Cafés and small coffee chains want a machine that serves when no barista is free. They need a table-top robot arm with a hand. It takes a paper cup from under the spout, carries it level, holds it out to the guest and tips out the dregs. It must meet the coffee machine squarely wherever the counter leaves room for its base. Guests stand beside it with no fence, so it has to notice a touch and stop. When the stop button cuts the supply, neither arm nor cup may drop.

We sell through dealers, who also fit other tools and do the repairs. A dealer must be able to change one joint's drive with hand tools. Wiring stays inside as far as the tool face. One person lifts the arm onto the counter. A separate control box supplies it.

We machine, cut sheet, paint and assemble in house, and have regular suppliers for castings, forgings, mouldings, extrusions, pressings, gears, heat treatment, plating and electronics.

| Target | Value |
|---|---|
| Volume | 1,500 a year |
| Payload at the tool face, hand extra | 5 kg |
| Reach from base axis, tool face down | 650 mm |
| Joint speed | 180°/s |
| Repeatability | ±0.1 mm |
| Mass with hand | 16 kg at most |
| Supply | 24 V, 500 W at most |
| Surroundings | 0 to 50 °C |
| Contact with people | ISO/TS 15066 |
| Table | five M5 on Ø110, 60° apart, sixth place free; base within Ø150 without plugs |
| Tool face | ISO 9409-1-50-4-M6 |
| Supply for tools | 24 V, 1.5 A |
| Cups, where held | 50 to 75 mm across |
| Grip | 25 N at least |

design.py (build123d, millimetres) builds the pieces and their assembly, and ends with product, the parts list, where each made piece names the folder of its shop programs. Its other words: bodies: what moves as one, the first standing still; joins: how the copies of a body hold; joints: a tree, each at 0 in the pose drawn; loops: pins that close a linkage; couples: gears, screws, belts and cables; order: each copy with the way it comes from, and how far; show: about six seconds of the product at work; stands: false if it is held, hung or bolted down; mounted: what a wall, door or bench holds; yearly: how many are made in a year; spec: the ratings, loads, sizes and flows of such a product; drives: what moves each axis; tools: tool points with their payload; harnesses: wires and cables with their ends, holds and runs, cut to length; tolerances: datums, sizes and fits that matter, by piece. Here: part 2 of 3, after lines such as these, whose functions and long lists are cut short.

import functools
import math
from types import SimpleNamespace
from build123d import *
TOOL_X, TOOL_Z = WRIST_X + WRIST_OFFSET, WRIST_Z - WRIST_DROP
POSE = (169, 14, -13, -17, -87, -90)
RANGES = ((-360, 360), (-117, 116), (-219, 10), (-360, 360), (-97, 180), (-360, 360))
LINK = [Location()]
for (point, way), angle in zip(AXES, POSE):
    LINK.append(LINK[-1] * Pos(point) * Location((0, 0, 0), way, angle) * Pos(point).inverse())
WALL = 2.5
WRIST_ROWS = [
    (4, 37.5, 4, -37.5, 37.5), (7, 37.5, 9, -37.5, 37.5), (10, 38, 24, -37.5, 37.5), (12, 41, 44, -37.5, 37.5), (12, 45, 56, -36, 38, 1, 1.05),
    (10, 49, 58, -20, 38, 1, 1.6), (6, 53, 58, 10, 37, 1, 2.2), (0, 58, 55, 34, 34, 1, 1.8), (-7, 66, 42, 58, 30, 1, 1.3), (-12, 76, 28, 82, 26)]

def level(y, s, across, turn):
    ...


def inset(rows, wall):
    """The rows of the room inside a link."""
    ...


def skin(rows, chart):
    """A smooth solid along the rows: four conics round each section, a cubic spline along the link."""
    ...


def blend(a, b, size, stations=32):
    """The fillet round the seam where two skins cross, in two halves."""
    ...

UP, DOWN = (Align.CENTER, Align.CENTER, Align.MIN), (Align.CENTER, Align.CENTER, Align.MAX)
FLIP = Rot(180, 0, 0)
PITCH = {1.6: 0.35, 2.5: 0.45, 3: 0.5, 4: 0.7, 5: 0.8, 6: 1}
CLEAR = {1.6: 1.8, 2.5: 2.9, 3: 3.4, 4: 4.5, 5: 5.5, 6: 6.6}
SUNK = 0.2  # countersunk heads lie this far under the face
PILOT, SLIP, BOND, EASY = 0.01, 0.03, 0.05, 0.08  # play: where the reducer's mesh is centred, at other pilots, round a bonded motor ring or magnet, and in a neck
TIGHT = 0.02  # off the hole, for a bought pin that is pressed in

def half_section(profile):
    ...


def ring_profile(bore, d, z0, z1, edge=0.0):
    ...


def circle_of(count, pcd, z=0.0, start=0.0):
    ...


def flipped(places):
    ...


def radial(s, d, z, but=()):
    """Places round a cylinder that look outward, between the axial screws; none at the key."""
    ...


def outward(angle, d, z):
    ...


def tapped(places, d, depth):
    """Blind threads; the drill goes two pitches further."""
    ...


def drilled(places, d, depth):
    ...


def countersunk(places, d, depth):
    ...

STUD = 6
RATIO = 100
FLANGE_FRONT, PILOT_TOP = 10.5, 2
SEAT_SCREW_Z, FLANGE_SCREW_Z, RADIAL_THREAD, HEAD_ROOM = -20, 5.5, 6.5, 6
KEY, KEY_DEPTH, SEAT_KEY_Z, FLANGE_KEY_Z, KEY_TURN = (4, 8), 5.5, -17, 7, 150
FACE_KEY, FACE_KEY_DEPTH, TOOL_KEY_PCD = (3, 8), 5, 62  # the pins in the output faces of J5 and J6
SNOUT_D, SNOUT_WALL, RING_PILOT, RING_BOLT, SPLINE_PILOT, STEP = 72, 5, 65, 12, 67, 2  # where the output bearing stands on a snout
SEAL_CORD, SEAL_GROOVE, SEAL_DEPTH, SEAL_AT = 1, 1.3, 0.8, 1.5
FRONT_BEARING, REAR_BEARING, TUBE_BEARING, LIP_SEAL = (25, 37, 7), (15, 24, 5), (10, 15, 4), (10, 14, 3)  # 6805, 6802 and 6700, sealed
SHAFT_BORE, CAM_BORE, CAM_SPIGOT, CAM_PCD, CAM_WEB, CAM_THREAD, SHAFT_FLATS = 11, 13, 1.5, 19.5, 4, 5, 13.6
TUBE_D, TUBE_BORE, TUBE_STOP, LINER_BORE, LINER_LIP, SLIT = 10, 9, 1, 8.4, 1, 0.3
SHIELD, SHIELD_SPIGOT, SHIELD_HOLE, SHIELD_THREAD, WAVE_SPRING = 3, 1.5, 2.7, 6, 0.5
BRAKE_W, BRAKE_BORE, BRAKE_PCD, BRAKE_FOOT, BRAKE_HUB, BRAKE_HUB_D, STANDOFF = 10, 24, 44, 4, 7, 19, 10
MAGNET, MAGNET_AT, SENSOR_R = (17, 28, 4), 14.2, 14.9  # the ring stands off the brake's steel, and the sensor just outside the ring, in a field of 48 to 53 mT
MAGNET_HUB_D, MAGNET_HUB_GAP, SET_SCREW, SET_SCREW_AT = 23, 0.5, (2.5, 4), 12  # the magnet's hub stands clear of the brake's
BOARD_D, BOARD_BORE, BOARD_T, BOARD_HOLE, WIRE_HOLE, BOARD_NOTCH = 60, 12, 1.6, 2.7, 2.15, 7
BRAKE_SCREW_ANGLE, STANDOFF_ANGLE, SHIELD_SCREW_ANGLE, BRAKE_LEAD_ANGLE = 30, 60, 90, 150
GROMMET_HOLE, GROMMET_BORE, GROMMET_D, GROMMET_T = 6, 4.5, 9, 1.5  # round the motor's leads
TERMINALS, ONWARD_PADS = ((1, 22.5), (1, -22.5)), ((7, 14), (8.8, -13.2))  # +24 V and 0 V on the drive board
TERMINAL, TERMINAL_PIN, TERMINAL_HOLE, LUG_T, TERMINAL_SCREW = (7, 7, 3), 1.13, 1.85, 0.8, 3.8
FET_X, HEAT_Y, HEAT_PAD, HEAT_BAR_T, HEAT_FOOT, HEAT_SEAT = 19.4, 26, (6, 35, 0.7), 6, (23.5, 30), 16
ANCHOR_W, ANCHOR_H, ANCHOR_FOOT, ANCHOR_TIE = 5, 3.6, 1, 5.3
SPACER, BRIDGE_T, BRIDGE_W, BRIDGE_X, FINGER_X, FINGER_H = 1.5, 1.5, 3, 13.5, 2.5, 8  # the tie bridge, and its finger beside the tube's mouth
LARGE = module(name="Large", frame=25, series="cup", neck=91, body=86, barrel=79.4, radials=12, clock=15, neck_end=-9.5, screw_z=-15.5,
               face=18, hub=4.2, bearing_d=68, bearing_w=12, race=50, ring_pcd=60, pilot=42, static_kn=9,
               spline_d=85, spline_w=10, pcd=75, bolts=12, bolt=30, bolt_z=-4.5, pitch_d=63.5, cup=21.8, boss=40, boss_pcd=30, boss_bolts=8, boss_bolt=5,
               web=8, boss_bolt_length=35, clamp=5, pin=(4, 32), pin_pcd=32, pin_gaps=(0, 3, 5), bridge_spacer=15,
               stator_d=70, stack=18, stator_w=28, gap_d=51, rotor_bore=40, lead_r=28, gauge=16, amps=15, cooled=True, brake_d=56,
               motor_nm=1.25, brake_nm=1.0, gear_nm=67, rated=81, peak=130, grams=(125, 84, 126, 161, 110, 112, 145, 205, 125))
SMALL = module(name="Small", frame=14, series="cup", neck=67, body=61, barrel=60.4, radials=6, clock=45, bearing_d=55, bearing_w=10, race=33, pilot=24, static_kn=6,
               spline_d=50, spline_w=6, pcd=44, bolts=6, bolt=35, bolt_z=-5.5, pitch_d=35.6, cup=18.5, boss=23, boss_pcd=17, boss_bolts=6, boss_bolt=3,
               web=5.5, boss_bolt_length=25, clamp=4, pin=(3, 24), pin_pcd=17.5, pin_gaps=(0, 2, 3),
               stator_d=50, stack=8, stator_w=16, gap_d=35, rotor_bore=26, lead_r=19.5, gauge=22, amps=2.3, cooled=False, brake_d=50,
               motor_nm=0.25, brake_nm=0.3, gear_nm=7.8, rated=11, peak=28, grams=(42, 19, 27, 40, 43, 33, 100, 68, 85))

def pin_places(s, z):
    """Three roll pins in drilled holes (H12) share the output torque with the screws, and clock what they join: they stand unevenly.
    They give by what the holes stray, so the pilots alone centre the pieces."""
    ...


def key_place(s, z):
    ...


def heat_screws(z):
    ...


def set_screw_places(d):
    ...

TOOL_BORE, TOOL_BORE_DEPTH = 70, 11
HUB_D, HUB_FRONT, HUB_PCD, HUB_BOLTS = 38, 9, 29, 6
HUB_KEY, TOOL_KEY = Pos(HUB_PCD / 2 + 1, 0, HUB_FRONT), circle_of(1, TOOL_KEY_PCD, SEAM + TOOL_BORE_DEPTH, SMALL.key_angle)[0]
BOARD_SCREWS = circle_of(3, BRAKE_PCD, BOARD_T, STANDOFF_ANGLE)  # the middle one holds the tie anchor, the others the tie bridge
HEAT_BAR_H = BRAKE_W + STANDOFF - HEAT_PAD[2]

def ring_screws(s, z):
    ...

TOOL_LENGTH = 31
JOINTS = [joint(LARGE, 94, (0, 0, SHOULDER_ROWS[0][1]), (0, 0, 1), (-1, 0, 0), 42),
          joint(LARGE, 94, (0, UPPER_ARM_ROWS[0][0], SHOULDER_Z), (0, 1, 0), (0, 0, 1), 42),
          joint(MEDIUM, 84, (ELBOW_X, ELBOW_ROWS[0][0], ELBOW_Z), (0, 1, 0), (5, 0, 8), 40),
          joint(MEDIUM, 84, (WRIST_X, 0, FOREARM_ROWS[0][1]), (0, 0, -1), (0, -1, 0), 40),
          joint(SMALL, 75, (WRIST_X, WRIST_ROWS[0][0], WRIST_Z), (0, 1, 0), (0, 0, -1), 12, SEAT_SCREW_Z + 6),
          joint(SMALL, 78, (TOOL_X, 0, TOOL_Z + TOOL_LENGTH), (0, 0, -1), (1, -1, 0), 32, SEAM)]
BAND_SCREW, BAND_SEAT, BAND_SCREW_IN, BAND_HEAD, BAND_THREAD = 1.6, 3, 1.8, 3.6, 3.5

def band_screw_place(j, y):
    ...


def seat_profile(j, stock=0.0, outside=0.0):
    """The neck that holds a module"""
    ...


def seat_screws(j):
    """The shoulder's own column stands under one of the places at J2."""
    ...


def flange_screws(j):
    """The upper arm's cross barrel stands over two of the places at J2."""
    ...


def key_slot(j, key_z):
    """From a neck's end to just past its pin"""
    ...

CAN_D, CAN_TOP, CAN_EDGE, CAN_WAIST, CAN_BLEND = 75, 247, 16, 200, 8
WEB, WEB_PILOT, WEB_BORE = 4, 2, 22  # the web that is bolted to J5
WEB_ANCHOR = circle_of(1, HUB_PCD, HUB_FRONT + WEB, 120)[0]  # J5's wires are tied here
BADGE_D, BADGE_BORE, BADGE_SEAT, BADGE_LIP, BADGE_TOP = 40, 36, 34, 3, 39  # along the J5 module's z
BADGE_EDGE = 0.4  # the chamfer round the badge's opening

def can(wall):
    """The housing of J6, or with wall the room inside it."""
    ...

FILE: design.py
def wrist_room(stock=0.0):
    """The hollow of the wrist link, less the web and the badge's collar."""
    j = JOINTS[4]
    with BuildPart() as room:
        add(skin(inset(WRIST_ROWS, WALL), level))
        add(can(WALL))
        web = [(WEB_BORE, HUB_FRONT + WEB), (j.skin - 2, HUB_FRONT + WEB), (j.skin - 2, HUB_FRONT), (HUB_D + 6, HUB_FRONT), (HUB_D + 6, HUB_FRONT - WEB_PILOT),
               (HUB_D - 2 * stock, HUB_FRONT - WEB_PILOT), (HUB_D - 2 * stock, HUB_FRONT - stock), (WEB_BORE, HUB_FRONT - stock)]
        for profile in (web, ring_profile(BADGE_BORE - 2, BADGE_D + 4, BADGE_SEAT - BADGE_LIP, BADGE_TOP + 2)):
            revolve(j.place * half_section(profile), Axis(j.place), mode=Mode.SUBTRACT)
    return room.part


BADGE_OPENING = [(0, BADGE_TOP + 20), (BADGE_D, BADGE_TOP + 20), (BADGE_D, BADGE_SEAT), (BADGE_BORE, BADGE_SEAT), (BADGE_BORE, BADGE_SEAT - BADGE_LIP), (0, BADGE_SEAT - BADGE_LIP)]


def wrist_skin():
    arm, housing = skin(WRIST_ROWS, level), can(0)
    band_room = JOINTS[5].place * Pos(0, 0, JOINTS[5].rear) * Solid.make_cylinder(JOINTS[5].skin / 2 + 0.5, 10)
    return sum(blend(arm, housing, CAN_BLEND), arm + housing) - band_room


def badge_rim(stations=24):
    """Places round the edge where the badge's opening meets the curved skin, in the J5 module's frame."""
    arm = JOINTS[4].place.inverse() * skin(WRIST_ROWS, level)
    return [p * Pos(0, 0, max(point.Z for point, _ in arm.find_intersection_points(Axis(p)))) for p in circle_of(stations, BADGE_D, start=180 / stations)]


def rim_chamfer(rim, size):
    """What a chamfer takes off a mouth that rises and falls: a cone of 90 degrees that follows its rim."""
    return Solid.make_loft([Wire([Edge.make_spline([(p * Pos(out, 0, out - size)).position for p in rim], periodic=True)]) for out in (-1, 2)], ruled=True)


@functools.cache
def make_wrist():
    near, far = JOINTS[4:]
    with BuildPart() as wrist:
        add(wrist_skin())
        add(wrist_room(), mode=Mode.SUBTRACT)
        revolve(near.place * half_section(BADGE_OPENING), Axis(near.place), mode=Mode.SUBTRACT)
        add(near.place * rim_chamfer(badge_rim(), BADGE_EDGE), mode=Mode.SUBTRACT)
        revolve(far.place * half_section(seat_profile(far)), Axis(far.place))
        drilled([near.place * p for p in circle_of(HUB_BOLTS, HUB_PCD, HUB_FRONT + WEB, 30)], CLEAR[3], WEB)
        drilled([near.place * HUB_KEY * FLIP], FACE_KEY[0] + SLIP, WEB)
        drilled([near.place * WEB_ANCHOR], 2.5, WEB)
        countersunk([far.place * p for p in seat_screws(far)], 3, 4)
        key_slot(far, SEAT_KEY_Z)
    return wrist.part


@functools.cache
def make_badge():
    under = BADGE_SEAT - BADGE_LIP
    with BuildPart() as badge:  # a bead snaps behind the collar
        revolve(half_section([(0, BADGE_TOP + 0.5), (20, BADGE_TOP + 0.5), (BADGE_D - 3, BADGE_TOP - 1), (BADGE_D - 0.4, BADGE_TOP - 2), (BADGE_D - 0.4, BADGE_SEAT), (BADGE_BORE, BADGE_SEAT),
                              (BADGE_BORE, under), (BADGE_BORE + 1, under), (BADGE_BORE + 1, under - 0.8), (BADGE_BORE - 1, under - 2), (BADGE_BORE - 5, under - 2), (BADGE_BORE - 6, BADGE_TOP - 3), (0, BADGE_TOP - 2)]), Axis.Z)
    return badge.part


# ---------------------------------------------------------------- base
FOOT_D, FOOT_T, FOOT_PCD, FOOT_SEAT, FOOT_COUNTERBORE = 126, 9, 110, 4, 9.5
COLUMN_BORE, COLUMN_STEP, COLUMN_PCD, COLUMN_SCREWS, COLUMN_THREAD = 79, 38, 87, 8, 8.5
BLOCK_FACE, BLOCK_W, BLOCK_H, SOCKET_Z = 52, 52, 36, 27
# shell: the coupling thread; front, nut_to, length: from the block's face to the ends of socket, ring nut and plug; amps: for each pin; grams: socket, plug
# thread, pitch: in the block; cup: across a solder cup
SOCKETS = {"Power": SimpleNamespace(series="M23 power connector", y=11, thread=20, pitch=1.5, shell=23, front=15, nut=28, nut_to=24, length=66, pins=4, amps=28, cup=3,
                                    finish="nickel", grams=(35, 95)),
           "Signal": SimpleNamespace(series="GX aviation connector", y=-14, thread=16, pitch=1, shell=16, front=10, nut=18.5, nut_to=14, length=40, pins=6, amps=5, cup=1.6,
                                     finish="black plastic", grams=(16, 24))}
WINDOW_H = 12  # one window in the column behind both sockets
WINDOW_D = 17  # clears the power socket's solder cups at whatever angle its thread comes tight
FOOT_HOLES = circle_of(6, FOOT_PCD, FOOT_T, 180)[1:]  # the connector block takes the sixth place
BLOCK_SCREWS = [Pos(-47, y) for y in (-22, 22)]
FOOT_PROFILE = [(COLUMN_BORE - 5, FOOT_T + 3, 0.3), (COLUMN_BORE - EASY, FOOT_T + 3, 0.5), (COLUMN_BORE - EASY, FOOT_T), (FOOT_D, FOOT_T, 1), (FOOT_D, 0, 0.5), (0, 0), (0, 4), (COLUMN_BORE - 5, 4)]
COLUMN_SHOULDER, COLUMN_TOP = (JOINTS[0].place.position.Z + z for z in (JOINTS[0].rear, LARGE.neck_end))
COLUMN_PROFILE = [(LARGE.body, COLUMN_TOP, 0.5), (LARGE.neck, COLUMN_TOP, 0.3), (LARGE.neck, COLUMN_SHOULDER), (JOINTS[0].skin, COLUMN_SHOULDER, 0.3),
                  (JOINTS[0].skin, FOOT_T, 0.3), (COLUMN_BORE, FOOT_T, 0.5), (COLUMN_BORE, COLUMN_STEP), (LARGE.body, COLUMN_STEP + 4)]


def socket_place(name):
    return Pos(-BLOCK_FACE, SOCKETS[name].y, SOCKET_Z) * Rot(0, -90, 0)


@functools.cache
def make_foot():
    with BuildPart() as foot:
        revolve(half_section(FOOT_PROFILE), Axis.Z)
        drilled(FOOT_HOLES, CLEAR[5], FOOT_T)
        drilled(FOOT_HOLES, FOOT_COUNTERBORE, FOOT_T - FOOT_SEAT)
        countersunk(flipped(circle_of(COLUMN_SCREWS, COLUMN_PCD) + BLOCK_SCREWS), 4, FOOT_T)
    return foot.part


def column_window():
    with BuildSketch(Plane.YZ.offset(-JOINTS[0].skin / 2)) as window:
        near, far = (c.y for c in SOCKETS.values())
        with Locations(((near + far) / 2, SOCKET_Z)):
            RectangleRounded(near - far + WINDOW_H + 2, WINDOW_H, 4.5)
        with Locations((near, SOCKET_Z)):
            Circle(WINDOW_D / 2)
    return window.sketch


@functools.cache
def make_column():
    with BuildPart() as column:
        revolve(half_section(COLUMN_PROFILE), Axis.Z)
        tapped(flipped(circle_of(COLUMN_SCREWS, COLUMN_PCD, FOOT_T)), 4, COLUMN_THREAD)
        countersunk([JOINTS[0].place * p for p in seat_screws(JOINTS[0])], 3, 4)
        key_slot(JOINTS[0], SEAT_KEY_Z)
        extrude(column_window(), 15, mode=Mode.SUBTRACT)
    return column.part


def block_outline():
    with BuildSketch(Plane.XY.offset(FOOT_T)) as outline:
        with Locations((8 - BLOCK_FACE, 0)):
            RectangleRounded(16, BLOCK_W, 2)
        Circle(JOINTS[0].skin / 2 + 0.2, mode=Mode.SUBTRACT)
    return outline.sketch


@functools.cache
def make_connector_block():
    with BuildPart() as block:
        extrude(block_outline(), BLOCK_H)
        tapped(flipped([Pos(0, 0, FOOT_T) * p for p in BLOCK_SCREWS]), 4, COLUMN_THREAD)
        for name, c in SOCKETS.items():  # M20 x 1.5 for the M23 panel socket, M16 x 1 for the GX16
            drilled([socket_place(name)], c.thread, 16)
    return block.part


SOCKET_THREAD, SOLDER_CUP = 4.5, 5


def solder_cups(c):
    return circle_of(c.pins, c.thread / 2, -SOCKET_THREAD - SOLDER_CUP, 45)


@functools.cache
def make_base_socket(name):
    c = SOCKETS[name]
    d = c.shell
    with BuildPart() as socket:
        revolve(half_section([(d - 3, c.front), (d, c.front, 0.4), (d, 2), (d + 3, 2, 0.4), (d + 3, 0), (c.thread, 0), (c.thread, -SOCKET_THREAD), (0, -SOCKET_THREAD), (0, 2), (d - 3, 2)]), Axis.Z)
        with Locations(*solder_cups(c)):
            Cylinder(c.cup / 2, SOLDER_CUP, align=UP)
    return socket.part


@functools.cache
def make_base_plug(name):
    c = SOCKETS[name]
    d = c.shell
    with BuildPart() as plug:  # ring nut, shell and cable clamp
        revolve(half_section([(0, c.length), (d - 5, c.length, 0.5), (d - 2, c.length - 8), (d - 2, c.nut_to), (c.nut, c.nut_to, 1), (c.nut, 3, 0.5), (d, 3), (d, c.front),
                              (d - 3.2, c.front), (d - 3.2, 3), (0, 3)]), Axis.Z)
    return plug.part


# ---------------------------------------------------------------- tool flange, ISO 9409-1-50-4-M6
# z points out of the flange's face, y toward the socket's boss.
TOOL = Plane((TOOL_X, 0, TOOL_Z), x_dir=(0, 1, 0), z_dir=(0, 0, -1)).location
TOOL_D, TOOL_BOSS, TOOL_STEP, TOOL_RECESS, TOOL_PCD, TOOL_DOWEL = 78, 63, 6, 31.5, 50, 6
SIDE_BOSS_R, SIDE_BOSS_W, SIDE_BLEND, SIDE_FLAT, TOOL_SOCKET_Z = 44.75, 28, 4.5, 43.5, -13.5
TOOL_POCKET, TOOL_FLOOR, TOOL_LEDGE = 53, -7.5, TOOL_BORE_DEPTH - TOOL_LENGTH
TOOL_WINDOW, TOOL_WINDOW_Y, TOOL_WINDOW_DEPTH, TOOL_NOTCH = (17, 6.5, 2), -23, 2, 9
TOOL_BOARD_D, TOOL_BOARD_EAR, TOOL_POST, TOOL_POST_X = 37, 7, SPACER, 22
TOOL_THREAD, POST_THREAD, TOOL_SOCKET_THREAD, SIDE_FLAT_END, TOOL_EDGE = 10, 3.6, 7, -22, 0.5
TOOL_BOSS_PROFILE = [(TOOL_RECESS, -TOOL_STEP), (TOOL_RECESS, 0, 1), (TOOL_BOSS, 0, 1), (TOOL_BOSS, -TOOL_STEP)]
TOOL_POSTS = circle_of(2, 2 * TOOL_POST_X, TOOL_FLOOR)
TOOL_SOCKET = Pos(0, SIDE_FLAT, TOOL_SOCKET_Z) * Rot(-90, 0, 0)
TOOL_RADIALS = [TOOL.inverse() * JOINTS[5].place * p for p in radial(SMALL, TOOL_D, FLANGE_SCREW_Z)]
TOOL_KEY_HOLE, TOOL_KEY_DEPTH = TOOL.inverse() * JOINTS[5].place * TOOL_KEY * FLIP, 4


def tool_outline():
    """The side boss's corner runs straight into its blend."""
    near, far = SIDE_BOSS_R - SIDE_BLEND, TOOL_D / 2 + SIDE_BLEND
    to_corner = Vector(0, 1).rotate(Axis.Z, -math.degrees(math.asin((SIDE_BOSS_W / 2 - SIDE_BLEND) / near)))
    to_blend = to_corner.rotate(Axis.Z, -math.degrees(math.acos((near ** 2 + far ** 2 - 4 * SIDE_BLEND ** 2) / (2 * near * far))))
    between = (to_corner * near + to_blend * far) / 2
    with BuildSketch() as outline:
        with BuildLine():
            corner, root = RadiusArc(to_corner * SIDE_BOSS_R, between, SIDE_BLEND) @ 0, RadiusArc(between, to_blend * TOOL_D / 2, -SIDE_BLEND) @ 1
            mirror(about=Plane.YZ)
            for end, y in ((corner, SIDE_BOSS_R), (root, -TOOL_D / 2)):
                ThreePointArc(end, (0, y), (-end.X, end.Y))
        make_face()
    return outline.sketch


def tool_pocket():
    with BuildSketch() as pocket:
        Circle(TOOL_POCKET / 2)
        with PolarLocations(TOOL_PCD / 2, 4, 45):
            Circle(5, mode=Mode.SUBTRACT)
        fillet(pocket.vertices().filter_by(lambda v: abs(v.Y) > 1 and math.hypot(v.X, v.Y) > TOOL_POCKET / 2 - 0.01), 3.5)
    return pocket.sketch


def tool_window():
    with BuildSketch() as window:
        with Locations((0, TOOL_WINDOW_Y)):
            RectangleRounded(*TOOL_WINDOW)
    return window.sketch


@functools.cache
def make_tool_flange():
    with BuildPart() as flange:
        extrude(Pos(0, 0, -TOOL_LENGTH) * tool_outline(), TOOL_LENGTH - TOOL_STEP)
        chamfer(flange.edges().filter_by(Plane.XY), TOOL_EDGE)
        with Locations((0, SIDE_FLAT, SIDE_FLAT_END)):  # the flat that the socket stands on
            Box(SIDE_BOSS_W, SIDE_BLEND, TOOL_LENGTH, align=(Align.CENTER, Align.MIN, Align.MIN), mode=Mode.SUBTRACT)
        revolve(half_section(TOOL_BOSS_PROFILE), Axis.Z)
        revolve(half_section([(0, TOOL_LEDGE), (TOOL_BORE, TOOL_LEDGE), (TOOL_BORE, 0.4 - TOOL_LENGTH), (TOOL_BORE + 0.8, -TOOL_LENGTH), (0, -TOOL_LENGTH)]), Axis.Z, mode=Mode.SUBTRACT)
        extrude(Pos(0, 0, TOOL_LEDGE) * tool_pocket(), TOOL_FLOOR - TOOL_LEDGE, mode=Mode.SUBTRACT)
        tapped(circle_of(4, TOOL_PCD, 0, 45), 6, TOOL_THREAD)
        drilled(circle_of(2, TOOL_BOSS), TOOL_NOTCH, TOOL_STEP)
        tapped(circle_of(2, TOOL_BOSS, -TOOL_STEP), 6, TOOL_THREAD)
        drilled([Pos(0, TOOL_PCD / 2)], TOOL_DOWEL, TOOL_STEP)
        extrude(tool_window(), -TOOL_WINDOW_DEPTH, mode=Mode.SUBTRACT)
        tapped(flipped(TOOL_POSTS), 2.5, POST_THREAD)
        drilled([TOOL_SOCKET], 8, TOOL_SOCKET_THREAD)
        drilled([TOOL_SOCKET], 7, 20)
        countersunk(TOOL_RADIALS, 3, 5)
        drilled([TOOL_KEY_HOLE], FACE_KEY[0] + SLIP, TOOL_KEY_DEPTH)
    return flange.part


def tool_board_outline():
    with BuildSketch() as outline:
        Circle(TOOL_BOARD_D / 2)
        SlotCenterToCenter(2 * TOOL_POST_X, TOOL_BOARD_EAR)
    return outline.sketch


@functools.cache
def make_tool_board():
    with BuildPart() as board:
        extrude(tool_board_outline(), BOARD_T)
        drilled(circle_of(2, 2 * TOOL_POST_X, BOARD_T), BOARD_HOLE, BOARD_T)
    return board.part


CLAMP_BOW, CLAMP_W, CLAMP_T = 3.6, 3, 1
CLAMP_EYE, CLAMP_MOUTH, CLAMP_EYE_AT, BUSH_BORE = 4.5, 2, (0, -0.5), 2.7  # the leads go singly through the mouth and fill the bush


@functools.cache
def make_wire_clamp():
    with BuildPart() as clamp:
        with BuildSketch() as outline:
            SlotArc(Edge.make_three_point_arc((-TOOL_POST_X, 0), (0, -CLAMP_BOW), (TOOL_POST_X, 0)), CLAMP_W)
            with PolarLocations(TOOL_POST_X, 2):
                Circle(TOOL_BOARD_EAR / 2)
                Circle(BOARD_HOLE / 2, mode=Mode.SUBTRACT)
            with Locations(CLAMP_EYE_AT):
                Circle(CLAMP_EYE / 2 + 1.5)
                Circle(CLAMP_EYE / 2, mode=Mode.SUBTRACT)
                Rectangle(CLAMP_MOUTH, 2 * CLAMP_W, align=(Align.CENTER, Align.MIN), mode=Mode.SUBTRACT)
            fillet([v for v in outline.vertices() if CLAMP_EYE / 2 < abs(v.X) < CLAMP_EYE and v.Y < -1], 0.5)
        extrude(amount=CLAMP_T)
    return clamp.part


@functools.cache
def make_clamp_bush():
    with BuildPart() as bush:
        revolve(half_section(ring_profile(BUSH_BORE, CLAMP_EYE + 1.5, -0.6, CLAMP_T + 0.6, 0.2)), Axis.Z)
        revolve(half_section(ring_profile(CLAMP_EYE, 2 * CLAMP_EYE, 0, CLAMP_T)), Axis.Z, mode=Mode.SUBTRACT)
        Box(SLIT, CLAMP_EYE, 4 * CLAMP_T, align=(Align.CENTER, Align.MIN, Align.CENTER), mode=Mode.SUBTRACT)
    return bush.part


TOOL_SOCKET_FRONT, TOOL_SOCKET_BACK = 8, -5.5
LOCK_NUT_D, LOCK_NUT_KEY, LOCK_NUT_T = 11, 10, 2  # holds the socket where its key lays the angled plug parallel to the gripper's boot


@functools.cache
def make_tool_socket():
    with BuildPart() as socket:  # M8, twelve pins, threaded M8 x 1 from end to end
        revolve(half_section([(0, TOOL_SOCKET_FRONT), (8, TOOL_SOCKET_FRONT, 0.4), (8, TOOL_SOCKET_BACK, 0.4), (0, TOOL_SOCKET_BACK)]), Axis.Z)
    return socket.part


@functools.cache
def make_tool_socket_nut():
    with BuildPart() as nut:
        revolve(half_section([(8, LOCK_NUT_T), (LOCK_NUT_D, LOCK_NUT_T, 0.4), (LOCK_NUT_D, 0), (8, 0)]), Axis.Z)
        with BuildSketch():
            RegularPolygon(LOCK_NUT_KEY / 2, 6, major_radius=False)
        extrude(amount=LOCK_NUT_T, mode=Mode.INTERSECT)
    return nut.part


TOOL_PLUG_D, TOOL_PLUG_NUT, TOOL_PLUG_ELBOW, TOOL_PLUG_END = 10, 15, 24, 26


@functools.cache
def make_tool_plug_nut():
    with BuildPart() as nut:
        revolve(half_section([(7, TOOL_PLUG_NUT), (TOOL_PLUG_D, TOOL_PLUG_NUT, 0.4), (TOOL_PLUG_D, 2.5, 0.4), (8, 2.5), (8, 12), (7, 12)]), Axis.Z)
    return nut.part


@functools.cache
def make_tool_plug():
    shoulder, top = TOOL_PLUG_NUT + 0.1, TOOL_PLUG_ELBOW + 6
    with BuildPart() as plug:
        revolve(half_section([(0, top), (TOOL_PLUG_D, top, 1), (TOOL_PLUG_D, shoulder, 0.4), (6.8, shoulder), (6.8, 12), (7.8, 12), (7.8, 8), (0, 8)]), Axis.Z)
        with Locations(outward(180, 0, TOOL_PLUG_ELBOW)):
            Cone(4.5, 3.5, TOOL_PLUG_END, align=UP)
    return plug.part


# ---------------------------------------------------------------- gripper, in the tool flange's frame
OUTER_PIVOT, INNER_PIVOT, KNUCKLE = (35, 59), (20, 74), 55  # (y, z)
STROKE, OPENING, PAD_FACE = 84, 67, 27  # PAD_FACE: from a finger's outer pin in to its pad
LEVER, LEVER_ANGLE, NOSE_D, NECK_W, NECK_BLEND = 18, 120, 8, 4.2, 3.2  # the outer knuckle's lever
OUTER_W, FINGER_W, INNER_W, BAR_W, SIDE_PLAY = 12, 20, 30, 9, 0.1
PIN, SLEEVE, RUN = 4, 5, 0.03
TIP_T, TIP_FROM, TIP_TO, POST_TO, PAD_T, PAD_FROM = 5, 22, 60, 34, 1.5, 34
INNER_FORK, FINGER_FORK, TIP_THREAD = 17, 8, 6.5
MOUNT_T, MOUNT_SPIGOT = 6, 3
MOUNT_PIN, MOUNT_PIN_LENGTH = Pos(0, TOOL_PCD / 2), 10  # half of it stands in the flange's dowel hole
CASE_ROWS = ((MOUNT_T, 50, 76, 17), (40, 50, 92, 12), (70, 49, 102, 9), (98, 46, 92, 8))  # z, thickness, width, corner
CASE_SCREWS, CASE_SEAT, CASE_LUGS, CABLE_Z = ((35, 24), (41, 46)), 19, (14, 28), 35
PILLAR_Y, PILLAR, PLATE_T, GRIP_MOTOR, MOTOR_PCD, LEAD_SCREW = 26.5, 30, 4, (42, 20), 24, 4.76
SCREW_LEAD, LEAD_NUT, LEAD_NUT_NOSE, PILLAR_ANGLE, GRIP_ROTOR_D = 25.4 / 40, (12, 12), (10, 7), 76, 38
GRIP_BOARD, GRIP_BOARD_HOLES, GRIP_SPACER = (40, 42), (32, 34), TOOL_POST
GRIP_PLUGS = ((-7, 11), (6, -12.2))  # on the gripper's board
CROSSHEAD = (44, 14)
CUP = (52, 75, 86, 157)  # foot, rim, height, distance from the flange
SIDEWAYS = Plane.YZ.location  # a flat piece's x and y lie along the gripper's y and z
FINGER_STEP = Vector(INNER_PIVOT) - Vector(OUTER_PIVOT)
PLATE_Z = MOUNT_T + PILLAR


def knuckle_angle(opening):
    return math.degrees(math.asin((opening / 2 + PAD_FACE - OUTER_PIVOT[0]) / KNUCKLE))


def nose_at(opening):
    """Where the lever's nose lies in the crosshead's jaw, as (y, z)."""
    return Vector(OUTER_PIVOT) + Vector(0, LEVER).rotate(Axis.Z, LEVER_ANGLE - knuckle_angle(opening))


MOUNT_PROFILE = [(0, MOUNT_T), (TOOL_D, MOUNT_T, 0.5), (TOOL_D, 0, 0.5), (TOOL_RECESS - SLIP, 0), (TOOL_RECESS - SLIP, -MOUNT_SPIGOT, 0.5), (0, -MOUNT_SPIGOT)]
LUG_PLACES = [Pos(a * CASE_LUGS[0], b * CASE_LUGS[1]) for a in (1, -1) for b in (1, -1)]
PILLAR_PLACES = circle_of(2, 2 * PILLAR_Y, MOUNT_T, PILLAR_ANGLE)
PLATE_SCREWS = [p for pcd in (MOTOR_PCD, 2 * PILLAR_Y) for p in circle_of(2, pcd, PLATE_T, PILLAR_ANGLE)]  # the motor's, in line with the pillars'
GRIP_BOARD_PLACES = [Pos(a * GRIP_BOARD_HOLES[0] / 2, a * GRIP_BOARD_HOLES[1] / 2, MOUNT_T) for a in (1, -1)]


@functools.cache
def make_gripper_mount():
    with BuildPart() as mount:  # spigot and dowel to ISO 9409-1-50-4-M6, screws to the flange's two extra M6, 63 apart
        revolve(half_section(MOUNT_PROFILE), Axis.Z)
        drilled(circle_of(2, TOOL_BOSS, MOUNT_T), CLEAR[6], MOUNT_T)
        countersunk(flipped(LUG_PLACES), 3, MOUNT_T)
        drilled(PILLAR_PLACES, 3, MOUNT_T)
        drilled([MOUNT_PIN * FLIP], TOOL_DOWEL - TIGHT, MOUNT_T)
        drilled(GRIP_BOARD_PLACES, 2.5, MOUNT_T)
    return mount.part


@functools.cache
def case_body(wall):
    with BuildPart() as body:
        for z, thickness, width, corner in CASE_ROWS:
            with BuildSketch(Plane.XY.offset(z - wall * (z == CASE_ROWS[-1][0]))):
                RectangleRounded(thickness - 2 * wall, width - 2 * wall, corner - wall)
        loft()
    return body.part


def across(points, x):
    """Places at x that look along +x, at the points (y, z) and their mirror images."""
    return [Pos(x, side * y, z) * Rot(0, 90, 0) for y, z in points for side in (1, -1)]


GUIDE_Y, GUIDE_Z, BOSS_D, BOOT_HOLE = 10, (41, 67), 9, 8


def case_casting(front, stock=0.0):
    """One half of the gripper's case, with its bosses and guide ribs."""
    outer, inner = OUTER_W / 2 + SIDE_PLAY, INNER_W / 2 + SIDE_PLAY
    with BuildPart() as room:
        add(case_body(WALL))
        with BuildSketch(Plane.YZ.offset(-2)):  # the screws' bosses run out into the wall
            with Locations(*((side * (y + 5), z) for y, z in CASE_SCREWS for side in (1, -1))):
                SlotCenterToCenter(10, BOSS_D - 1)
        extrude(amount=30, mode=Mode.SUBTRACT)
        for points, x in (([OUTER_PIVOT], outer - stock), ([INNER_PIVOT], inner - stock)):
            drilled(flipped(across(points, x)), BOSS_D, 30)
        for side in (1, -1):
            with Locations((outer - stock, side * GUIDE_Y, GUIDE_Z[0])):
                Box(30, WALL, GUIDE_Z[1] - GUIDE_Z[0], align=(Align.MIN, Align.CENTER, Align.MIN), mode=Mode.SUBTRACT)
            with Locations((CASE_LUGS[0] - 4, side * (CASE_LUGS[1] + 6), 0)):
                Box(30, 20, MOUNT_T + 10, align=(Align.MIN, Align.CENTER, Align.MIN), mode=Mode.SUBTRACT)
    with BuildPart() as case:
        add(case_body(0))
        add(room.part, mode=Mode.SUBTRACT)
        split(bisect_by=Plane.YZ.offset(-stock))
        for side in (1, -1):  # ways for the knuckles
            with Locations((0, side * 51, OUTER_PIVOT[1] + 2)):
                Box(OUTER_W + 2, 22, 50, align=UP, mode=Mode.SUBTRACT)
            with Locations((0, side * 35, 89)):
                Box(INNER_W + 2, 50, 20, align=UP, mode=Mode.SUBTRACT)
        with BuildSketch(Plane.XZ.offset(40 if front else -60)):  # half of the cable boot's hole
            with Locations((-BOOT_HOLE / 2, CABLE_Z)):
                SlotCenterToCenter(BOOT_HOLE, BOOT_HOLE)
        extrude(amount=20, mode=Mode.SUBTRACT)
    return case.part


PIN_FLOOR, SLEEVE_FLOOR, CASE_THREAD, CASE_CROWN = 12.5, 16.6, 7.5, CASE_ROWS[0][1] / 2
LUG_THREADS = flipped([Pos(0, 0, MOUNT_T) * p for p in LUG_PLACES[:2]])


@functools.cache
def make_case(front):
    with BuildPart() as case:
        add(case_casting(front))
        tapped(LUG_THREADS, 3, CASE_THREAD)
        drilled(across([OUTER_PIVOT], PIN_FLOOR), PIN, 10)
        drilled(across([INNER_PIVOT], SLEEVE_FLOOR), SLEEVE, 5)
        if front:
            drilled(across([*CASE_SCREWS, INNER_PIVOT], CASE_SEAT), CLEAR[3], CASE_SEAT)
            drilled(flipped(across([*CASE_SCREWS, INNER_PIVOT], CASE_SEAT)), 6, 10)
        else:
            tapped(flipped(across(CASE_SCREWS, 0)), 3, CASE_THREAD)
            drilled(flipped(across(CASE_SCREWS, 0)), 3 - PITCH[3], CASE_CROWN)
            drilled(flipped(across([INNER_PIVOT], SLEEVE_FLOOR)), 3, 10)
    return case.part

@functools.cache
def make_outer_knuckle():
    lever = Vector(0, 1).rotate(Axis.Z, LEVER_ANGLE)
    with BuildPart() as knuckle:
        with BuildSketch():
            with Locations((0, KNUCKLE / 2)):
                SlotCenterToCenter(KNUCKLE, BAR_W, rotation=90)
            with Locations(lever * LEVER / 2):
                Rectangle(NECK_W, LEVER, rotation=LEVER_ANGLE)
            with Locations(lever * LEVER):
                Circle(NOSE_D / 2)
        extrude(amount=OUTER_W / 2, both=True)
        fillet(knuckle.edges().filter_by(Axis.Z).filter_by(lambda e: abs(lever.cross(e.center()).length - NECK_W / 2) < 0.001), NECK_BLEND)
        with Locations((0, 0), (0, KNUCKLE)):
            Hole((PIN + RUN) / 2)
    return knuckle.part


def inner_knuckle_outline():
    with BuildSketch() as outline:
        with Locations((0, KNUCKLE / 2)):
            SlotCenterToCenter(KNUCKLE, BAR_W, rotation=90)
    return outline.sketch


@functools.cache
def make_inner_knuckle():
    with BuildPart() as knuckle:
        extrude(inner_knuckle_outline(), INNER_W / 2, both=True)
        Hole(SLEEVE / 2)
        with Locations((0, KNUCKLE)):
            Hole((PIN - TIGHT) / 2)
            Box(2 * BAR_W, 2 * INNER_FORK, FINGER_W + 2 * SIDE_PLAY, mode=Mode.SUBTRACT)
    return knuckle.part


POST_FACE = PAD_T + TIP_T - PAD_FACE
TIP_SCREWS = [Pos(POST_FACE, (TIP_FROM + POST_TO) / 2, z) * Rot(0, -90, 0) for z in (-5, 5)]
TIP_HOLES = [Pos(p.position.Z, p.position.Y - TIP_FROM, TIP_T) for p in TIP_SCREWS]


def finger_outline():
    with BuildSketch() as outline:
        Polygon((0, -7), (7, 0), (-9, 22), (-11, POST_TO), (POST_FACE, POST_TO), (POST_FACE, -7 - POST_FACE), align=None)
        fillet(outline.vertices().filter_by(lambda v: v.Y < POST_TO - 1), 4.5)
        fillet(outline.vertices().group_by(Axis.Y)[-1].sort_by(Axis.X)[-1], 3)
    return outline.sketch


@functools.cache
def make_finger():
    with BuildPart() as finger:
        extrude(finger_outline(), FINGER_W / 2, both=True)
        Hole((PIN - TIGHT) / 2)
        with Locations(FINGER_STEP):
            Hole((PIN + RUN) / 2)
        with Locations(Rot(0, 0, 45)):
            Box(30, 2 * FINGER_FORK, OUTER_W + 2 * SIDE_PLAY, mode=Mode.SUBTRACT)
        tapped(TIP_SCREWS, 3, TIP_THREAD)
    return finger.part


@functools.cache
def make_fingertip():
    with BuildPart() as tip:
        with BuildSketch():
            RectangleRounded(INNER_W, TIP_TO - TIP_FROM, 3, align=(Align.CENTER, Align.MIN))
        extrude(amount=TIP_T)
        countersunk(TIP_HOLES, 3, TIP_T)
    return tip.part


@functools.cache
def make_finger_pad():
    with BuildPart() as pad:
        with BuildSketch():
            RectangleRounded(INNER_W, TIP_TO - PAD_FROM, 3, align=(Align.CENTER, Align.MIN))
        extrude(amount=PAD_T)
    return pad.part


def crosshead_outline():
    with BuildSketch() as outline:
        Rectangle(*CROSSHEAD)
        with Locations((CROSSHEAD[0] / 2, 0), (-CROSSHEAD[0] / 2, 0)):
            RectangleRounded(20, NOSE_D + 0.06, 2.2, mode=Mode.SUBTRACT)
    return outline.sketch


@functools.cache
def make_crosshead():
    with BuildPart() as crosshead:  # its jaws are greased
        extrude(crosshead_outline(), OUTER_W / 2, both=True)
        drilled([Pos(0, CROSSHEAD[1] / 2) * Rot(-90, 0, 0)], LEAD_NUT_NOSE[0], CROSSHEAD[1])
    return crosshead.part


@functools.cache
def make_lead_nut():
    (d, length), (nose, depth) = LEAD_NUT, LEAD_NUT_NOSE
    with BuildPart() as nut:  # greased; its thread is left out
        revolve(half_section([(LEAD_SCREW + RUN, length), (d, length, 0.4), (d, 0), (nose, 0), (nose, -depth, 0.5), (LEAD_SCREW + RUN, -depth)]), Axis.Z)
        with Locations(*circle_of(2, d, length)):  # spanner flats
            Box(1, d, 5, align=DOWN, mode=Mode.SUBTRACT)
    return nut.part


SLEEVE_PROFILE = ring_profile(3.2, SLEEVE - RUN, -SLEEVE_FLOOR, SLEEVE_FLOOR)  # the screw clamps the case on it, and the knuckle keeps its end play


@functools.cache
def make_pivot_sleeve():
    with BuildPart() as sleeve:
        revolve(half_section(SLEEVE_PROFILE), Axis.Z)
    return sleeve.part


@functools.cache
def make_motor_plate():
    with BuildPart() as plate:
        with BuildSketch():
            RectangleRounded(32, 2 * PILLAR_Y + 9, 10)
            Circle(6, mode=Mode.SUBTRACT)
        extrude(amount=PLATE_T)
        countersunk(PLATE_SCREWS, 3, PLATE_T)
    return plate.part


MOTOR_THREADS = circle_of(2, MOTOR_PCD, 0, PILLAR_ANGLE)


@functools.cache
def make_gripper_motor():
    (d, length), bore = GRIP_MOTOR, LEAD_SCREW + 0.1
    with BuildPart() as motor:
        revolve(half_section([(bore, 1.5), (11.8, 1.5), (11.8, 0), (d, 0, 0.5), (d, -length, 0.5), (0, -length), (0, 2 - length), (GRIP_ROTOR_D + 1, 2 - length), (GRIP_ROTOR_D + 1, -6), (bore, -6)]), Axis.Z)
        drilled(MOTOR_THREADS, 3, 5)
    return motor.part


SCREW_TOP = 46


@functools.cache
def make_gripper_rotor():
    with BuildPart() as rotor:  # its shaft is the lead screw; the bell and the stator inside it in one
        revolve(half_section([(0, SCREW_TOP), (LEAD_SCREW, SCREW_TOP, 0.6), (LEAD_SCREW, -6.1), (GRIP_ROTOR_D, -6.1), (GRIP_ROTOR_D, 2.1 - GRIP_MOTOR[1]), (0, 2.1 - GRIP_MOTOR[1])]), Axis.Z)
    return rotor.part


@functools.cache
def make_gripper_board():
    with BuildPart() as board:
        with BuildSketch():
            RectangleRounded(*GRIP_BOARD, 3)
        extrude(amount=BOARD_T)
        drilled(GRIP_BOARD_PLACES, BOARD_HOLE, MOUNT_T)
    return board.part


BOOT, GRIP_CABLE_D = Pos(0, 43.6, CABLE_Z) * Rot(-104.5, 0, 0), 4.5  # square to the case's sloping side
BOOT_FLANGE, BOOT_STEM, BOOT_BEND, BOOT_TAIL = 22, 4, 16, 10
BOOT_NECK = BOOT_HOLE + 0.4  # the case's halves squeeze it onto the cable


@functools.cache
def make_cable_boot():
    with BuildPart() as boot:
        revolve(half_section([(GRIP_CABLE_D, BOOT_STEM), (BOOT_FLANGE, BOOT_STEM, 1.2), (BOOT_FLANGE, 1.2), (BOOT_NECK, 1.2), (BOOT_NECK, -1.5), (11, -1.5), (11, -4), (GRIP_CABLE_D, -4)]), Axis.Z)
        with BuildLine(Plane.XZ) as elbow:
            JernArc((0, BOOT_STEM), (0, 1), BOOT_BEND, 90)
            Line((-BOOT_BEND, BOOT_STEM + BOOT_BEND), (-BOOT_BEND - BOOT_TAIL, BOOT_STEM + BOOT_BEND))
        with BuildSketch(Plane.XY.offset(BOOT_STEM)):
            Circle(BOOT_HOLE / 2)
            Circle(GRIP_CABLE_D / 2, mode=Mode.SUBTRACT)
        sweep(path=elbow.line)
    return boot.part


@functools.cache
def make_paper_cup():
    foot, rim, height, _ = CUP
    with BuildPart() as cup:
        revolve(half_section([(rim - 1, height), (rim + 4, height, 0.8), (rim + 4, height - 2.5, 0.8), (rim - 0.6, height - 2.5), (foot, 0), (foot - 2, 0), (foot - 2, 5), (0, 5), (0, 5.5), (foot + 0.4, 5.5)]), Axis.Z)
    return cup.part


# ---------------------------------------------------------------- where each copy goes
PIECES, PLACES, BODIES, JOINS = {}, {}, {}, []
LINKS = ["base", "shoulder", "upper arm", "elbow", "forearm", "wrist", "tool"]
WHITE, SATIN, BLACK = "white paint", "satin aluminium", "black anodised"
WROUGHT, CAST = "aluminium 6061-T6", "aluminium A356"


def put(name, body, *places):
    """Enters copies of a piece, and gives their names."""
    known = PLACES.setdefault(name, [])
    names = [f"{name}-{len(known) + k + 1}" for k in range(len(places))]
    known += places
    BODIES.setdefault(body, []).extend(names)
    return names


def made(name, material=WROUGHT, finish="aluminium"):
    PIECES[name] = {"folder": name.lower().replace(" ", "_"), "material": material, "finish": finish}
    return name


def bought(name, what, material=None, finish=None, grams=None, **more):
    PIECES[name] = {"bought": what, **{k: v for k, v in dict(material=material, finish=finish, grams=grams).items() if v}, **more}
    return name


def cap_screws(d, length, body, frame, places):
    return put(bought(f"Cap screw M{d}x{length}, thread lock", f"ISO4762 M{d}x{length}", finish="blackened steel"), body, *(frame * p for p in places))


def sunk_screws(d, length, body, frame, places):
    return put(bought(f"Countersunk screw M{d}x{length}, thread lock", f"ISO10642 M{d}x{length}"), body, *(frame * p * Pos(0, 0, -SUNK) for p in places))


def dowels(size, body, *places):
    return put(bought("Dowel {}x{}".format(*size), "hardened dowel pin {} m6 x {}, steel, ISO 8734".format(*size), "hardened steel", "bright steel"), body, *places)


def at(frame, *point):
    return [round(v, 3) for v in (frame * Pos(*point)).position]


def way(frame, *direction):
    return [round(v, 6) for v in ((frame * Pos(*direction)).position - frame.position).normalized()]


def thread(place, d, depth, male=False, pitch=None):
    return {"male": male, "d": d, "pitch": pitch or PITCH[d], "from": at(place, 0, 0, 0), "to": at(place, 0, 0, -depth)}


def place_of(copy):
    name, _, number = copy.rpartition("-")
    return PLACES[name][int(number) - 1]


def step(copies, frame=None, direction=(0, 0, 1), travel=30):
    return {"put": copies, "from": way(frame, *direction), "travel": travel} if frame else {"put": copies}


def driven(screws, travel=15):
    """Screws go in along their own axes, those that lie alike in one step."""
    ways = {}
    for screw in screws:
        ways.setdefault(tuple(round(v, 3) for v in way(place_of(screw), 0, 0, 1)), []).append(screw)
    return [step(alike, place_of(alike[0]), travel=travel) for alike in ways.values()]


def hinge(name, on, moves, frame, **more):
    return {"name": name, "type": "hinge", "on": on, "moves": moves, "at": at(frame, 0, 0, 0), "axis": way(frame, 0, 0, 1), **more}


ORDER, HINGES, COUPLES, DRIVES, MODULES = [], [], [], [], []
REAR = (0, 0, -1)


def close_base():
    """The sockets are wired on the bench. Their leads are screwed to J1 through the column's open end, and the foot goes on last."""
    home, sockets = LINK[0], []
    for name, c in SOCKETS.items():
        what = f"{c.series}, {c.shell} mm panel socket, {c.pins} pins, {c.amps} A a pin"
        threads = [thread(Location(), c.thread, SOCKET_THREAD, True, c.pitch), thread(Pos(0, 0, c.front), c.shell, c.front - 2, True, 1)]
        sockets += put(bought(f"{name} socket", what, "zinc", "nickel", c.grams[0], threads=threads), "base", socket_place(name))
    ORDER.extend([
        {"group": "connector block", "steps": [step(put(made("Connector block", finish=SATIN), "base", home)), *driven(sockets)]},
        step(["@connector block"], home, (-1, 0, 0)), *driven(MODULES[0].terminal_screws, 50), step(put(made("Foot", finish=SATIN), "base", home), home, REAR),
        *driven(sunk_screws(4, 16, "base", home, flipped(circle_of(COLUMN_SCREWS, COLUMN_PCD) + BLOCK_SCREWS)), 20)])


ANCHOR = BOARD_SCREWS[1] * Rot(0, 0, 180)  # its tie lies inboard, so that the wires turn within the board's rim on the way through a neck


def tie_anchor(body, place, screw, under=0):
    """under: how far it is slid under a rim."""
    anchor = put(bought("Tie anchor", "screw-on cable tie anchor for M2.5, heat-stabilised nylon 46", "nylon", "white plastic", 0.2), body, place)
    slid = {"put": anchor, "path": [[far * v for v in way(place, *direction)] for far, direction in ((6, (0, 0, 1)), (under, (-1, 0, 0)), (30, (0, 0, 1)))]}
    return anchor[0], [slid if under else step(anchor, place), *driven(cap_screws(2.5, screw, body, place, [Pos(0, 0, ANCHOR_FOOT)]), 30)]


def tie_bridge(body, face, spacer, height, screw):
    """A bridge on two spacers over a mouth of the cable tube."""
    feet = circle_of(3, BRAKE_PCD, 0, STANDOFF_ANGLE)[::2]
    spacers = put(bought(spacer, f"brass spacer sleeve 2.7 x 5 x {height}", "brass", "brass", round(0.12 * height, 1)), body, *(face * p for p in feet))
    bridge = put(made("Tie bridge", "stainless steel 304", "stainless steel"), body, face * Pos(0, 0, height))
    return bridge[0], [step(spacers, face), step(bridge, face), *driven(cap_screws(2.5, screw, body, face * Pos(0, 0, height + BRIDGE_T), feet), 30)]


def build_drive(k, m):
    """A module's drive board with its terminals, heat bar and wire holds: the steps, and the copies that the wiring needs."""
    s, body, steps = JOINTS[k].size, LINKS[k], []
    frame = m * Pos(0, 0, s.board_z) * FLIP
    up = lambda z: frame * Pos(0, 0, z)
    if s.cooled:
        shield = up(-STANDOFF - BRAKE_W)
        bar = put(made("Heat bar", "aluminium 1050-H14"), body, shield * Plane.YZ.offset(FET_X - HEAT_BAR_T / 2).location)
        pad = put(bought("Thermal pad", "soft thermal pad 35 x 6 x 1, 6 W/mK, insulating, self-adhesive", "silicone", "grey plastic", 0.6), body, shield * Pos(FET_X, 0, HEAT_BAR_H))
        JOINS.append([*pad, *bar, "glue"])
        steps += [step(bar, frame), *driven(cap_screws(2.5, 20, body, shield, heat_screws(HEAT_SEAT)), 25), step(pad, frame)]
    posts = put(bought("Board standoff", f"male-female hexagon standoff M2.5 x {STANDOFF} + {STUD}, 5 across flats, brass", "brass", "brass", 1.8,
                       threads=[thread(Location(), 2.5, STUD, True), thread(Pos(0, 0, STANDOFF), 2.5, STUD + 1)]), body, *(up(-BOARD_T - STANDOFF) * p for p in BOARD_SCREWS))
    board = put(made("Drive board", "FR4", "green"), body, frame)
    terminals = put(bought("Power terminal", "solder bush terminal M3, 7 x 7 x 3, 50 A, tinned brass", "brass", "tin", 1.2, threads=[thread(Pos(0, 0, TERMINAL[2]), 3, TERMINAL[2])]),
                    body, *(frame * Pos(*spot, BOARD_T) for spot in TERMINALS))
    screws = put(bought("Terminal screw", "pan head screw M3 x 5 with captive spring washer and plain washer", "steel", "nickel", 0.8, threads=[thread(Location(), 3, TERMINAL_SCREW, True)]),
                 body, *(place_of(terminal) * Pos(0, 0, TERMINAL[2] + LUG_T) for terminal in terminals))
    JOINS.extend([terminal, *board, "solder"] for terminal in terminals)
    ORDER.append({"group": f"J{k + 1} board", "steps": [step(board), step(terminals, frame)]})
    anchor, anchor_steps = tie_anchor(body, frame * ANCHOR, 6)
    bridge, bridge_steps = tie_bridge(body, up(BOARD_T), "Board spacer", SPACER, 8)
    steps += [*driven(posts, 20), step([f"@J{k + 1} board"], frame), *anchor_steps, *bridge_steps]
    return steps, dict(board=board[0], terminals=terminals, terminal_screws=screws, anchor=anchor, bridges=[bridge])


def build_module(k):
    """One joint module, put together on the bench."""
    j, fixed, moving, spinning = JOINTS[k], LINKS[k], LINKS[k + 1], f"J{k + 1} rotor"
    s, m, axis = j.size, LINK[k] * j.place, f"J{k + 1}"
    out = LINK[k + 1] * j.place
    up, on = (lambda z: m * Pos(0, 0, z)), (lambda z: out * Pos(0, 0, z))
    reducer = f"strain wave reducer, {s.series} component set {s.frame}, {RATIO} to 1, {s.gear_nm} N m, hollow wave generator"
    motor = f"frameless torque motor {s.stator_d} x {s.stack}, bore {s.rotor_bore}, {s.motor_nm} N m, 24 V"
    rollers = f"bolted crossed roller bearing {TUBE_D} x {s.bearing_d} x {s.bearing_w}, sealed, static {s.static_kn} kN"
    brake = f"spring-applied brake {s.brake_nm} N m, 24 V, bore {REAR_BEARING[0]}, {s.brake_d} x {BRAKE_W}"
    spline, cup, cam, stack, windings, rotor, outer, inner, brake_body = (
        put(bought(f"{s.name} {name}", what, material, finish, grams), body, place) for grams, (name, what, material, finish, body, place) in zip(s.grams, (
            ("circular spline", reducer, "cast iron", "grey steel", fixed, m),
            ("flexspline", reducer, "alloy steel", "bright steel", moving, out),
            ("wave generator", reducer, "bearing steel", "bright steel", spinning, m),
            ("stator stack", motor, "laminated silicon steel", "steel", fixed, m),
            ("stator windings", motor, "copper, potted", "copper", fixed, m),
            ("motor rotor", motor, "steel ring with neodymium magnets", "nickel", spinning, m),
            ("roller bearing outer ring", rollers, "bearing steel", "bright steel", fixed, m),
            ("roller bearing inner ring", rollers, "bearing steel", "bright steel", moving, out),
            ("brake body", brake, "steel", "blackened steel", fixed, up(s.brake_z)))))
    PIECES[f"{s.name} brake body"]["threads"] = [thread(p, 2.5, STUD + 1) for p in flipped(circle_of(3, BRAKE_PCD, -BRAKE_W, STANDOFF_ANGLE))]
    disc = put(bought(f"{s.name} brake disc", brake, "steel", "grey steel", 12), spinning, up(s.brake_z))
    front = ("ball bearing 6805, 25 x 37 x 7, sealed, clearance C3", "bearing steel", "bright steel")  # the press fit and the warm aluminium shaft take up the clearance
    bearings = [put(bought(f"{name} bearing {ring} ring", *what), body, up(z))[0]
                for name, what, z in (("Front", front, s.winding_z), ("Rear", ("BEARING 6802",), s.rear_bearing_z)) for ring, body in (("inner", spinning), ("outer", fixed))]
    steady = [put(bought(f"Tube bearing {ring} ring", "ball bearing 6700, 10 x 15 x 4, sealed", "bearing steel", "bright steel", 0.9), body, frame(s.tube_bearing_z))[0]
              for ring, body, frame in (("inner", moving, on), ("outer", spinning, up))]
    housing, barrel, shield = (put(made(f"{s.name} {name}"), fixed, m) for name in ("gear housing", "motor housing", "end shield"))
    shaft = put(made(f"{s.name} rotor shaft", "aluminium 7075-T6"), spinning, m)
    flange = put(made("Wrist hub" if k == 4 else f"{s.name} output flange"), moving, out)
    ring = put(made(f"{s.name} clamp ring", "stainless steel 304", "stainless steel"), moving, on(s.clamp_z))
    roll_pin = bought("Roll pin {}x{}".format(*s.pin), "slotted spring pin ISO 8752 {} x {}, heavy duty".format(*s.pin), "spring steel", "blackened steel")
    pins = put(roll_pin, moving, *(out * p for p in pin_places(s, s.pin_z)))
    seat_key = dowels(KEY, fixed, m * key_place(s, SEAT_KEY_Z) * Pos(0, 0, -KEY_DEPTH))
    if k < 4:
        flange_key = dowels(KEY, moving, out * key_place(s, FLANGE_KEY_Z) * Pos(0, 0, -KEY_DEPTH))
    else:
        flange_key = dowels(FACE_KEY, moving, out * (HUB_KEY if k == 4 else TOOL_KEY) * Pos(0, 0, -FACE_KEY_DEPTH))
    tube = put(made(f"{s.name} cable tube", "stainless steel 304", "stainless steel"), moving, on(s.tube_z))
    hose = f"PTFE hose {LINER_BORE} x {TUBE_BORE}, {s.liner + 2 * LINER_LIP} long, slit, ends flared"
    liner = put(bought(f"{s.name} tube liner", hose, "PTFE", "white plastic", 2, flexible=True), moving, on(s.web))
    tube_seal = put(bought("Lip seal", "rotary shaft lip seal 10 x 14 x 3, springless, FKM, 10 m/s", "rubber FKM", "black rubber", 0.5), spinning, up(s.lip_seal_z))
    grommet = put(bought("Lead grommet", f"silicone grommet, 180 C, hole 6, bore {GROMMET_BORE}, panel 1.5", "silicone", "black rubber", 0.2), fixed, m * Pos(s.lead_r, 0, s.brake_z))
    seal_z = (s.motor_z + STEP - SEAL_DEPTH / 2, s.spline_z - STEP + SEAL_DEPTH / 2) if s.face else (s.motor_z - SEAL_AT - SEAL_GROOVE / 2,)
    seals = put(bought(f"{s.name} O-ring", f"ORING {s.seal_bore}x{SEAL_CORD}", "rubber NBR"), fixed, *map(up, seal_z))
    spring = put(bought("Wave spring", "wave washer 20.5 x 23.6 for bearing preload, 40 N", "spring steel", "steel", 0.3), fixed, up(s.rear_bearing_z - WAVE_SPRING))
    hub = put(made("Magnet hub", "brass C360", "brass"), spinning, up(s.brake_z))
    set_screws = put(bought("Set screw M{}x{}, thread lock".format(*SET_SCREW), "ISO4026 M{}x{}".format(*SET_SCREW), "stainless steel A2", "stainless steel"),
                     spinning, *(up(s.brake_z) * p for p in set_screw_places(SHAFT_FLATS + 2 * SET_SCREW[1])))
    magnet = put(bought("Encoder magnet ring", "absolute encoder magnet ring {} x {} x {}, diametral, N42SH".format(*MAGNET), "neodymium", "nickel", 12), spinning, up(s.magnet_z - MAGNET[2]))
    JOINS.extend([[*stack, *barrel, "glue"], [*rotor, *shaft, "glue"], [*disc, *shaft, "glue"], [*magnet, *hub, "glue"], [*tube, *inner, "glue"],
                  [bearings[0], *shaft, "press"], [bearings[1], *barrel, "glue"],  # the front bearing locates the rotor; the rear one floats on the wave spring
                  [*tube_seal, *shaft, "press"], [*seat_key, *housing, "press"], [*flange_key, *flange, "press"], *([pin, *piece, "press"] for pin in pins for piece in (flange, inner, cup, ring))])
    drive_steps, drive = build_drive(k, m)
    # The pins hold the clamp ring on the flexspline, also while the flange is off.
    cup_steps = [step(pins, m, REAR, 40), step(cup, m, REAR), step(ring, m, REAR), step(tube, m, REAR, 45)]
    if s.face:
        steps = [step(outer + inner, m), *driven(cap_screws(3, RING_BOLT, fixed, m, ring_screws(s, s.bolt_z)), 20), *cup_steps, step(seals[1:], m, REAR, 80)]
    else:
        ORDER.append({"group": f"{axis} output", "steps": [step(outer + inner), *cup_steps]})
        steps = [step([f"@{axis} output"], m, travel=100)]
    steps += [step(spline, m, REAR, 80), step([f"@{axis} motor"], m, REAR, 70), *driven(cap_screws(3, s.bolt, fixed, m, circle_of(s.bolts, s.pcd, s.bolt_z)), 55),
              step([f"@{axis} flange"], m), *driven(cap_screws(s.boss_bolt, s.boss_bolt_length, moving, out, circle_of(s.boss_bolts, s.boss_pcd, s.web)), 40)]
    steps.append(step(liner, m, travel=125))
    if s is not SMALL:
        bridge, bridge_steps = tie_bridge(moving, on(max(s.web, FLANGE_FRONT)) * Rot(0, 0, 180), f"{s.name} bridge spacer", s.bridge_spacer, s.bridge_spacer + 5)
        drive["bridges"].append(bridge)
        steps += bridge_steps
    # The link's wires hang out of its neck by their service loop, and are screwed on before the module goes in.
    wired = driven(drive["terminal_screws"]) if k else []
    ORDER.extend([
        {"group": f"{axis} rotor", "steps": [step(shaft), step(rotor, m, REAR, 55), step(tube_seal, m), step(steady, m)]},
        {"group": f"{axis} shield", "steps": [step(shield), step(grommet, m), step(spring, m), step(bearings[2:], m)]},
        {"group": f"{axis} magnet", "steps": [step(hub), step(magnet, m, REAR)]},
        {"group": f"{axis} motor", "steps": [
            step(barrel), step(bearings[:2], m, REAR, 45), step(stack + windings, m, REAR, 35), step([f"@{axis} rotor"], m, REAR, 45), step([f"@{axis} shield"], m, REAR),
            *driven(cap_screws(2.5, 8, fixed, m, flipped(circle_of(3, s.shield_pcd, s.brake_z, SHIELD_SCREW_ANGLE)))),
            step(cam, m), *driven(cap_screws(2.5, 8, spinning, m, circle_of(4, CAM_PCD, s.cam_z + CAM_WEB))), step(seals[:1], m),
            step(brake_body + disc, m, REAR), *driven(cap_screws(2.5, 8, fixed, m, flipped(circle_of(3, BRAKE_PCD, s.brake_z - BRAKE_FOOT, BRAKE_SCREW_ANGLE))), 20),
            step([f"@{axis} magnet"], m, REAR), *driven(set_screws, 25), *drive_steps]},
        {"group": f"{axis} flange", "steps": [step(flange), *driven(flange_key)]},
        {"group": axis, "steps": [step(housing), *driven(seat_key), *steps, *wired]}])
    HINGES.extend([hinge(axis, fixed, moving, m, range=[limit - POSE[k] for limit in RANGES[k]]), hinge(spinning, fixed, spinning, up(s.stack_z))])
    COUPLES.append({"follows": spinning, "drive": axis, "ratio": -RATIO, "between": cam + cup, "unit": True})
    DRIVES.append({"joint": axis, "by": stack + rotor, "rated": s.rated, "peak": s.peak, "speed": 180, "brake": True})
    MODULES.append(SimpleNamespace(frame=m, out=out, size=s, windings=windings[0], brake=brake_body[0], liner=liner[0], **drive))


def build_band(k):
    """Two halves close round the neck and cover its screws."""
    name = made(("Large", "Large", "Medium", "Medium", "Narrow", "Wrist")[k] + " band half", finish=SATIN)
    halves = [MODULES[k].frame * Rot(0, 0, BAND_CLOCK[k] + a) for a in (0, 180)]
    copies = put(name, LINKS[k], *halves)
    for copy, half in zip(copies, halves):
        past_forearm = {"put": [copy], "path": [[14 * v for v in way(half, 0, 1, 0)], [50 * v for v in way(half, 0, 0, 1)]]}
        ORDER.append(past_forearm if k == 5 else step([copy], half, (0, 1, 0), 50))
    ORDER.extend(driven(cap_screws(BAND_SCREW, 6, LINKS[k], Location(), [half * band_screw_place(JOINTS[k], BAND_SEAT) for half in halves]), 25))
    JOINS.extend([copy, f"Large gear housing-{k + 1}" if k < 2 else f"{LINKS[k].capitalize()} shell-1", "clamp"] for copy in copies)


def build_joint(k):
    """The module goes into its link, and the next link onto the module."""
    build_module(k)
    j, m, out = JOINTS[k], MODULES[k].frame, MODULES[k].out
    ORDER.append(step([f"@J{k + 1}"], m, travel=115))
    ORDER.extend(driven(sunk_screws(3, 8, LINKS[k], m, seat_screws(j))))
    if k == 0:
        close_base()
    if k >= 4:
        build_band(k)
    if k < 5:
        ORDER.append(step(put(made(f"{LINKS[k + 1].capitalize()} shell", CAST, WHITE), LINKS[k + 1], LINK[k + 1]), m, travel=30 if k == 4 else 52))
    if k < 4:
        ORDER.extend(driven(sunk_screws(3, 8, LINKS[k + 1], out, flange_screws(j))))
        build_band(k)
    if k == 4:
        ORDER.extend(driven(cap_screws(3, 10, "wrist", out, circle_of(HUB_BOLTS, HUB_PCD, HUB_FRONT + WEB, 30)), 45))
        MODULES[k].web_anchor, anchor_steps = tie_anchor("wrist", out * WEB_ANCHOR, 4, under=8)
        ORDER.extend(anchor_steps)


BAND_CLOCK = (37, 5, 132, 142, 25, 170)
HAND = LINK[6] * TOOL
TOOL_BOARD = HAND * Pos(0, 0, TOOL_FLOOR - TOOL_POST) * FLIP
GRIPPER_BOARD = HAND * Pos(0, 0, MOUNT_T + GRIP_SPACER)


def build_tool_flange():
    unit = "M8 panel socket, 12 pins, 30 V, 1.5 A a pin, positionable, with its lock nut"
    socket = bought("Tool socket", unit, "brass", "nickel", 4.5, threads=[thread(Pos(0, 0, TOOL_SOCKET_FRONT), 8, TOOL_SOCKET_FRONT - TOOL_SOCKET_BACK, True, 1)])
    nut = bought("Tool socket nut", unit, "brass", "nickel", 0.5, threads=[thread(Pos(0, 0, LOCK_NUT_T), 8, LOCK_NUT_T, pitch=1)])
    clamp = put(made("Wire clamp", "stainless steel 304", "stainless steel"), "tool", HAND * Pos(0, 0, TOOL_LEDGE))
    bush = put(bought("Clamp bush", f"slit silicone grommet, hole {CLAMP_EYE}, bore {BUSH_BORE}, panel {CLAMP_T}", "silicone", "black rubber", 0.1), "tool", place_of(clamp[0]) * Pos(*CLAMP_EYE_AT))
    ORDER.extend([
        {"group": "wire clamp", "steps": [step(clamp), step(bush, HAND, REAR)]},
        step(["@wire clamp"], HAND), *driven(cap_screws(2.5, 4, "tool", place_of(clamp[0]), circle_of(2, 2 * TOOL_POST_X, CLAMP_T))),
        {"group": "tool flange", "steps": [
            step(put(made("Tool flange", finish=SATIN), "tool", HAND)), *driven(put(socket, "tool", HAND * TOOL_SOCKET) + put(nut, "tool", HAND * TOOL_SOCKET)),
            step(put("Board spacer", "tool", *(HAND * p for p in flipped(TOOL_POSTS))), HAND, REAR), step(put(made("Tool board", "FR4", "green"), "tool", TOOL_BOARD), HAND, REAR),
            *driven(cap_screws(2.5, 6, "tool", TOOL_BOARD, circle_of(2, 2 * TOOL_POST_X, BOARD_T)), 30)]},
        step(["@tool flange"], HAND), *driven(sunk_screws(3, 8, "tool", HAND, TOOL_RADIALS)),
        step(put(made("Badge", "silicone", "white plastic"), "wrist", MODULES[4].out), MODULES[4].out)])


LOOPS = []
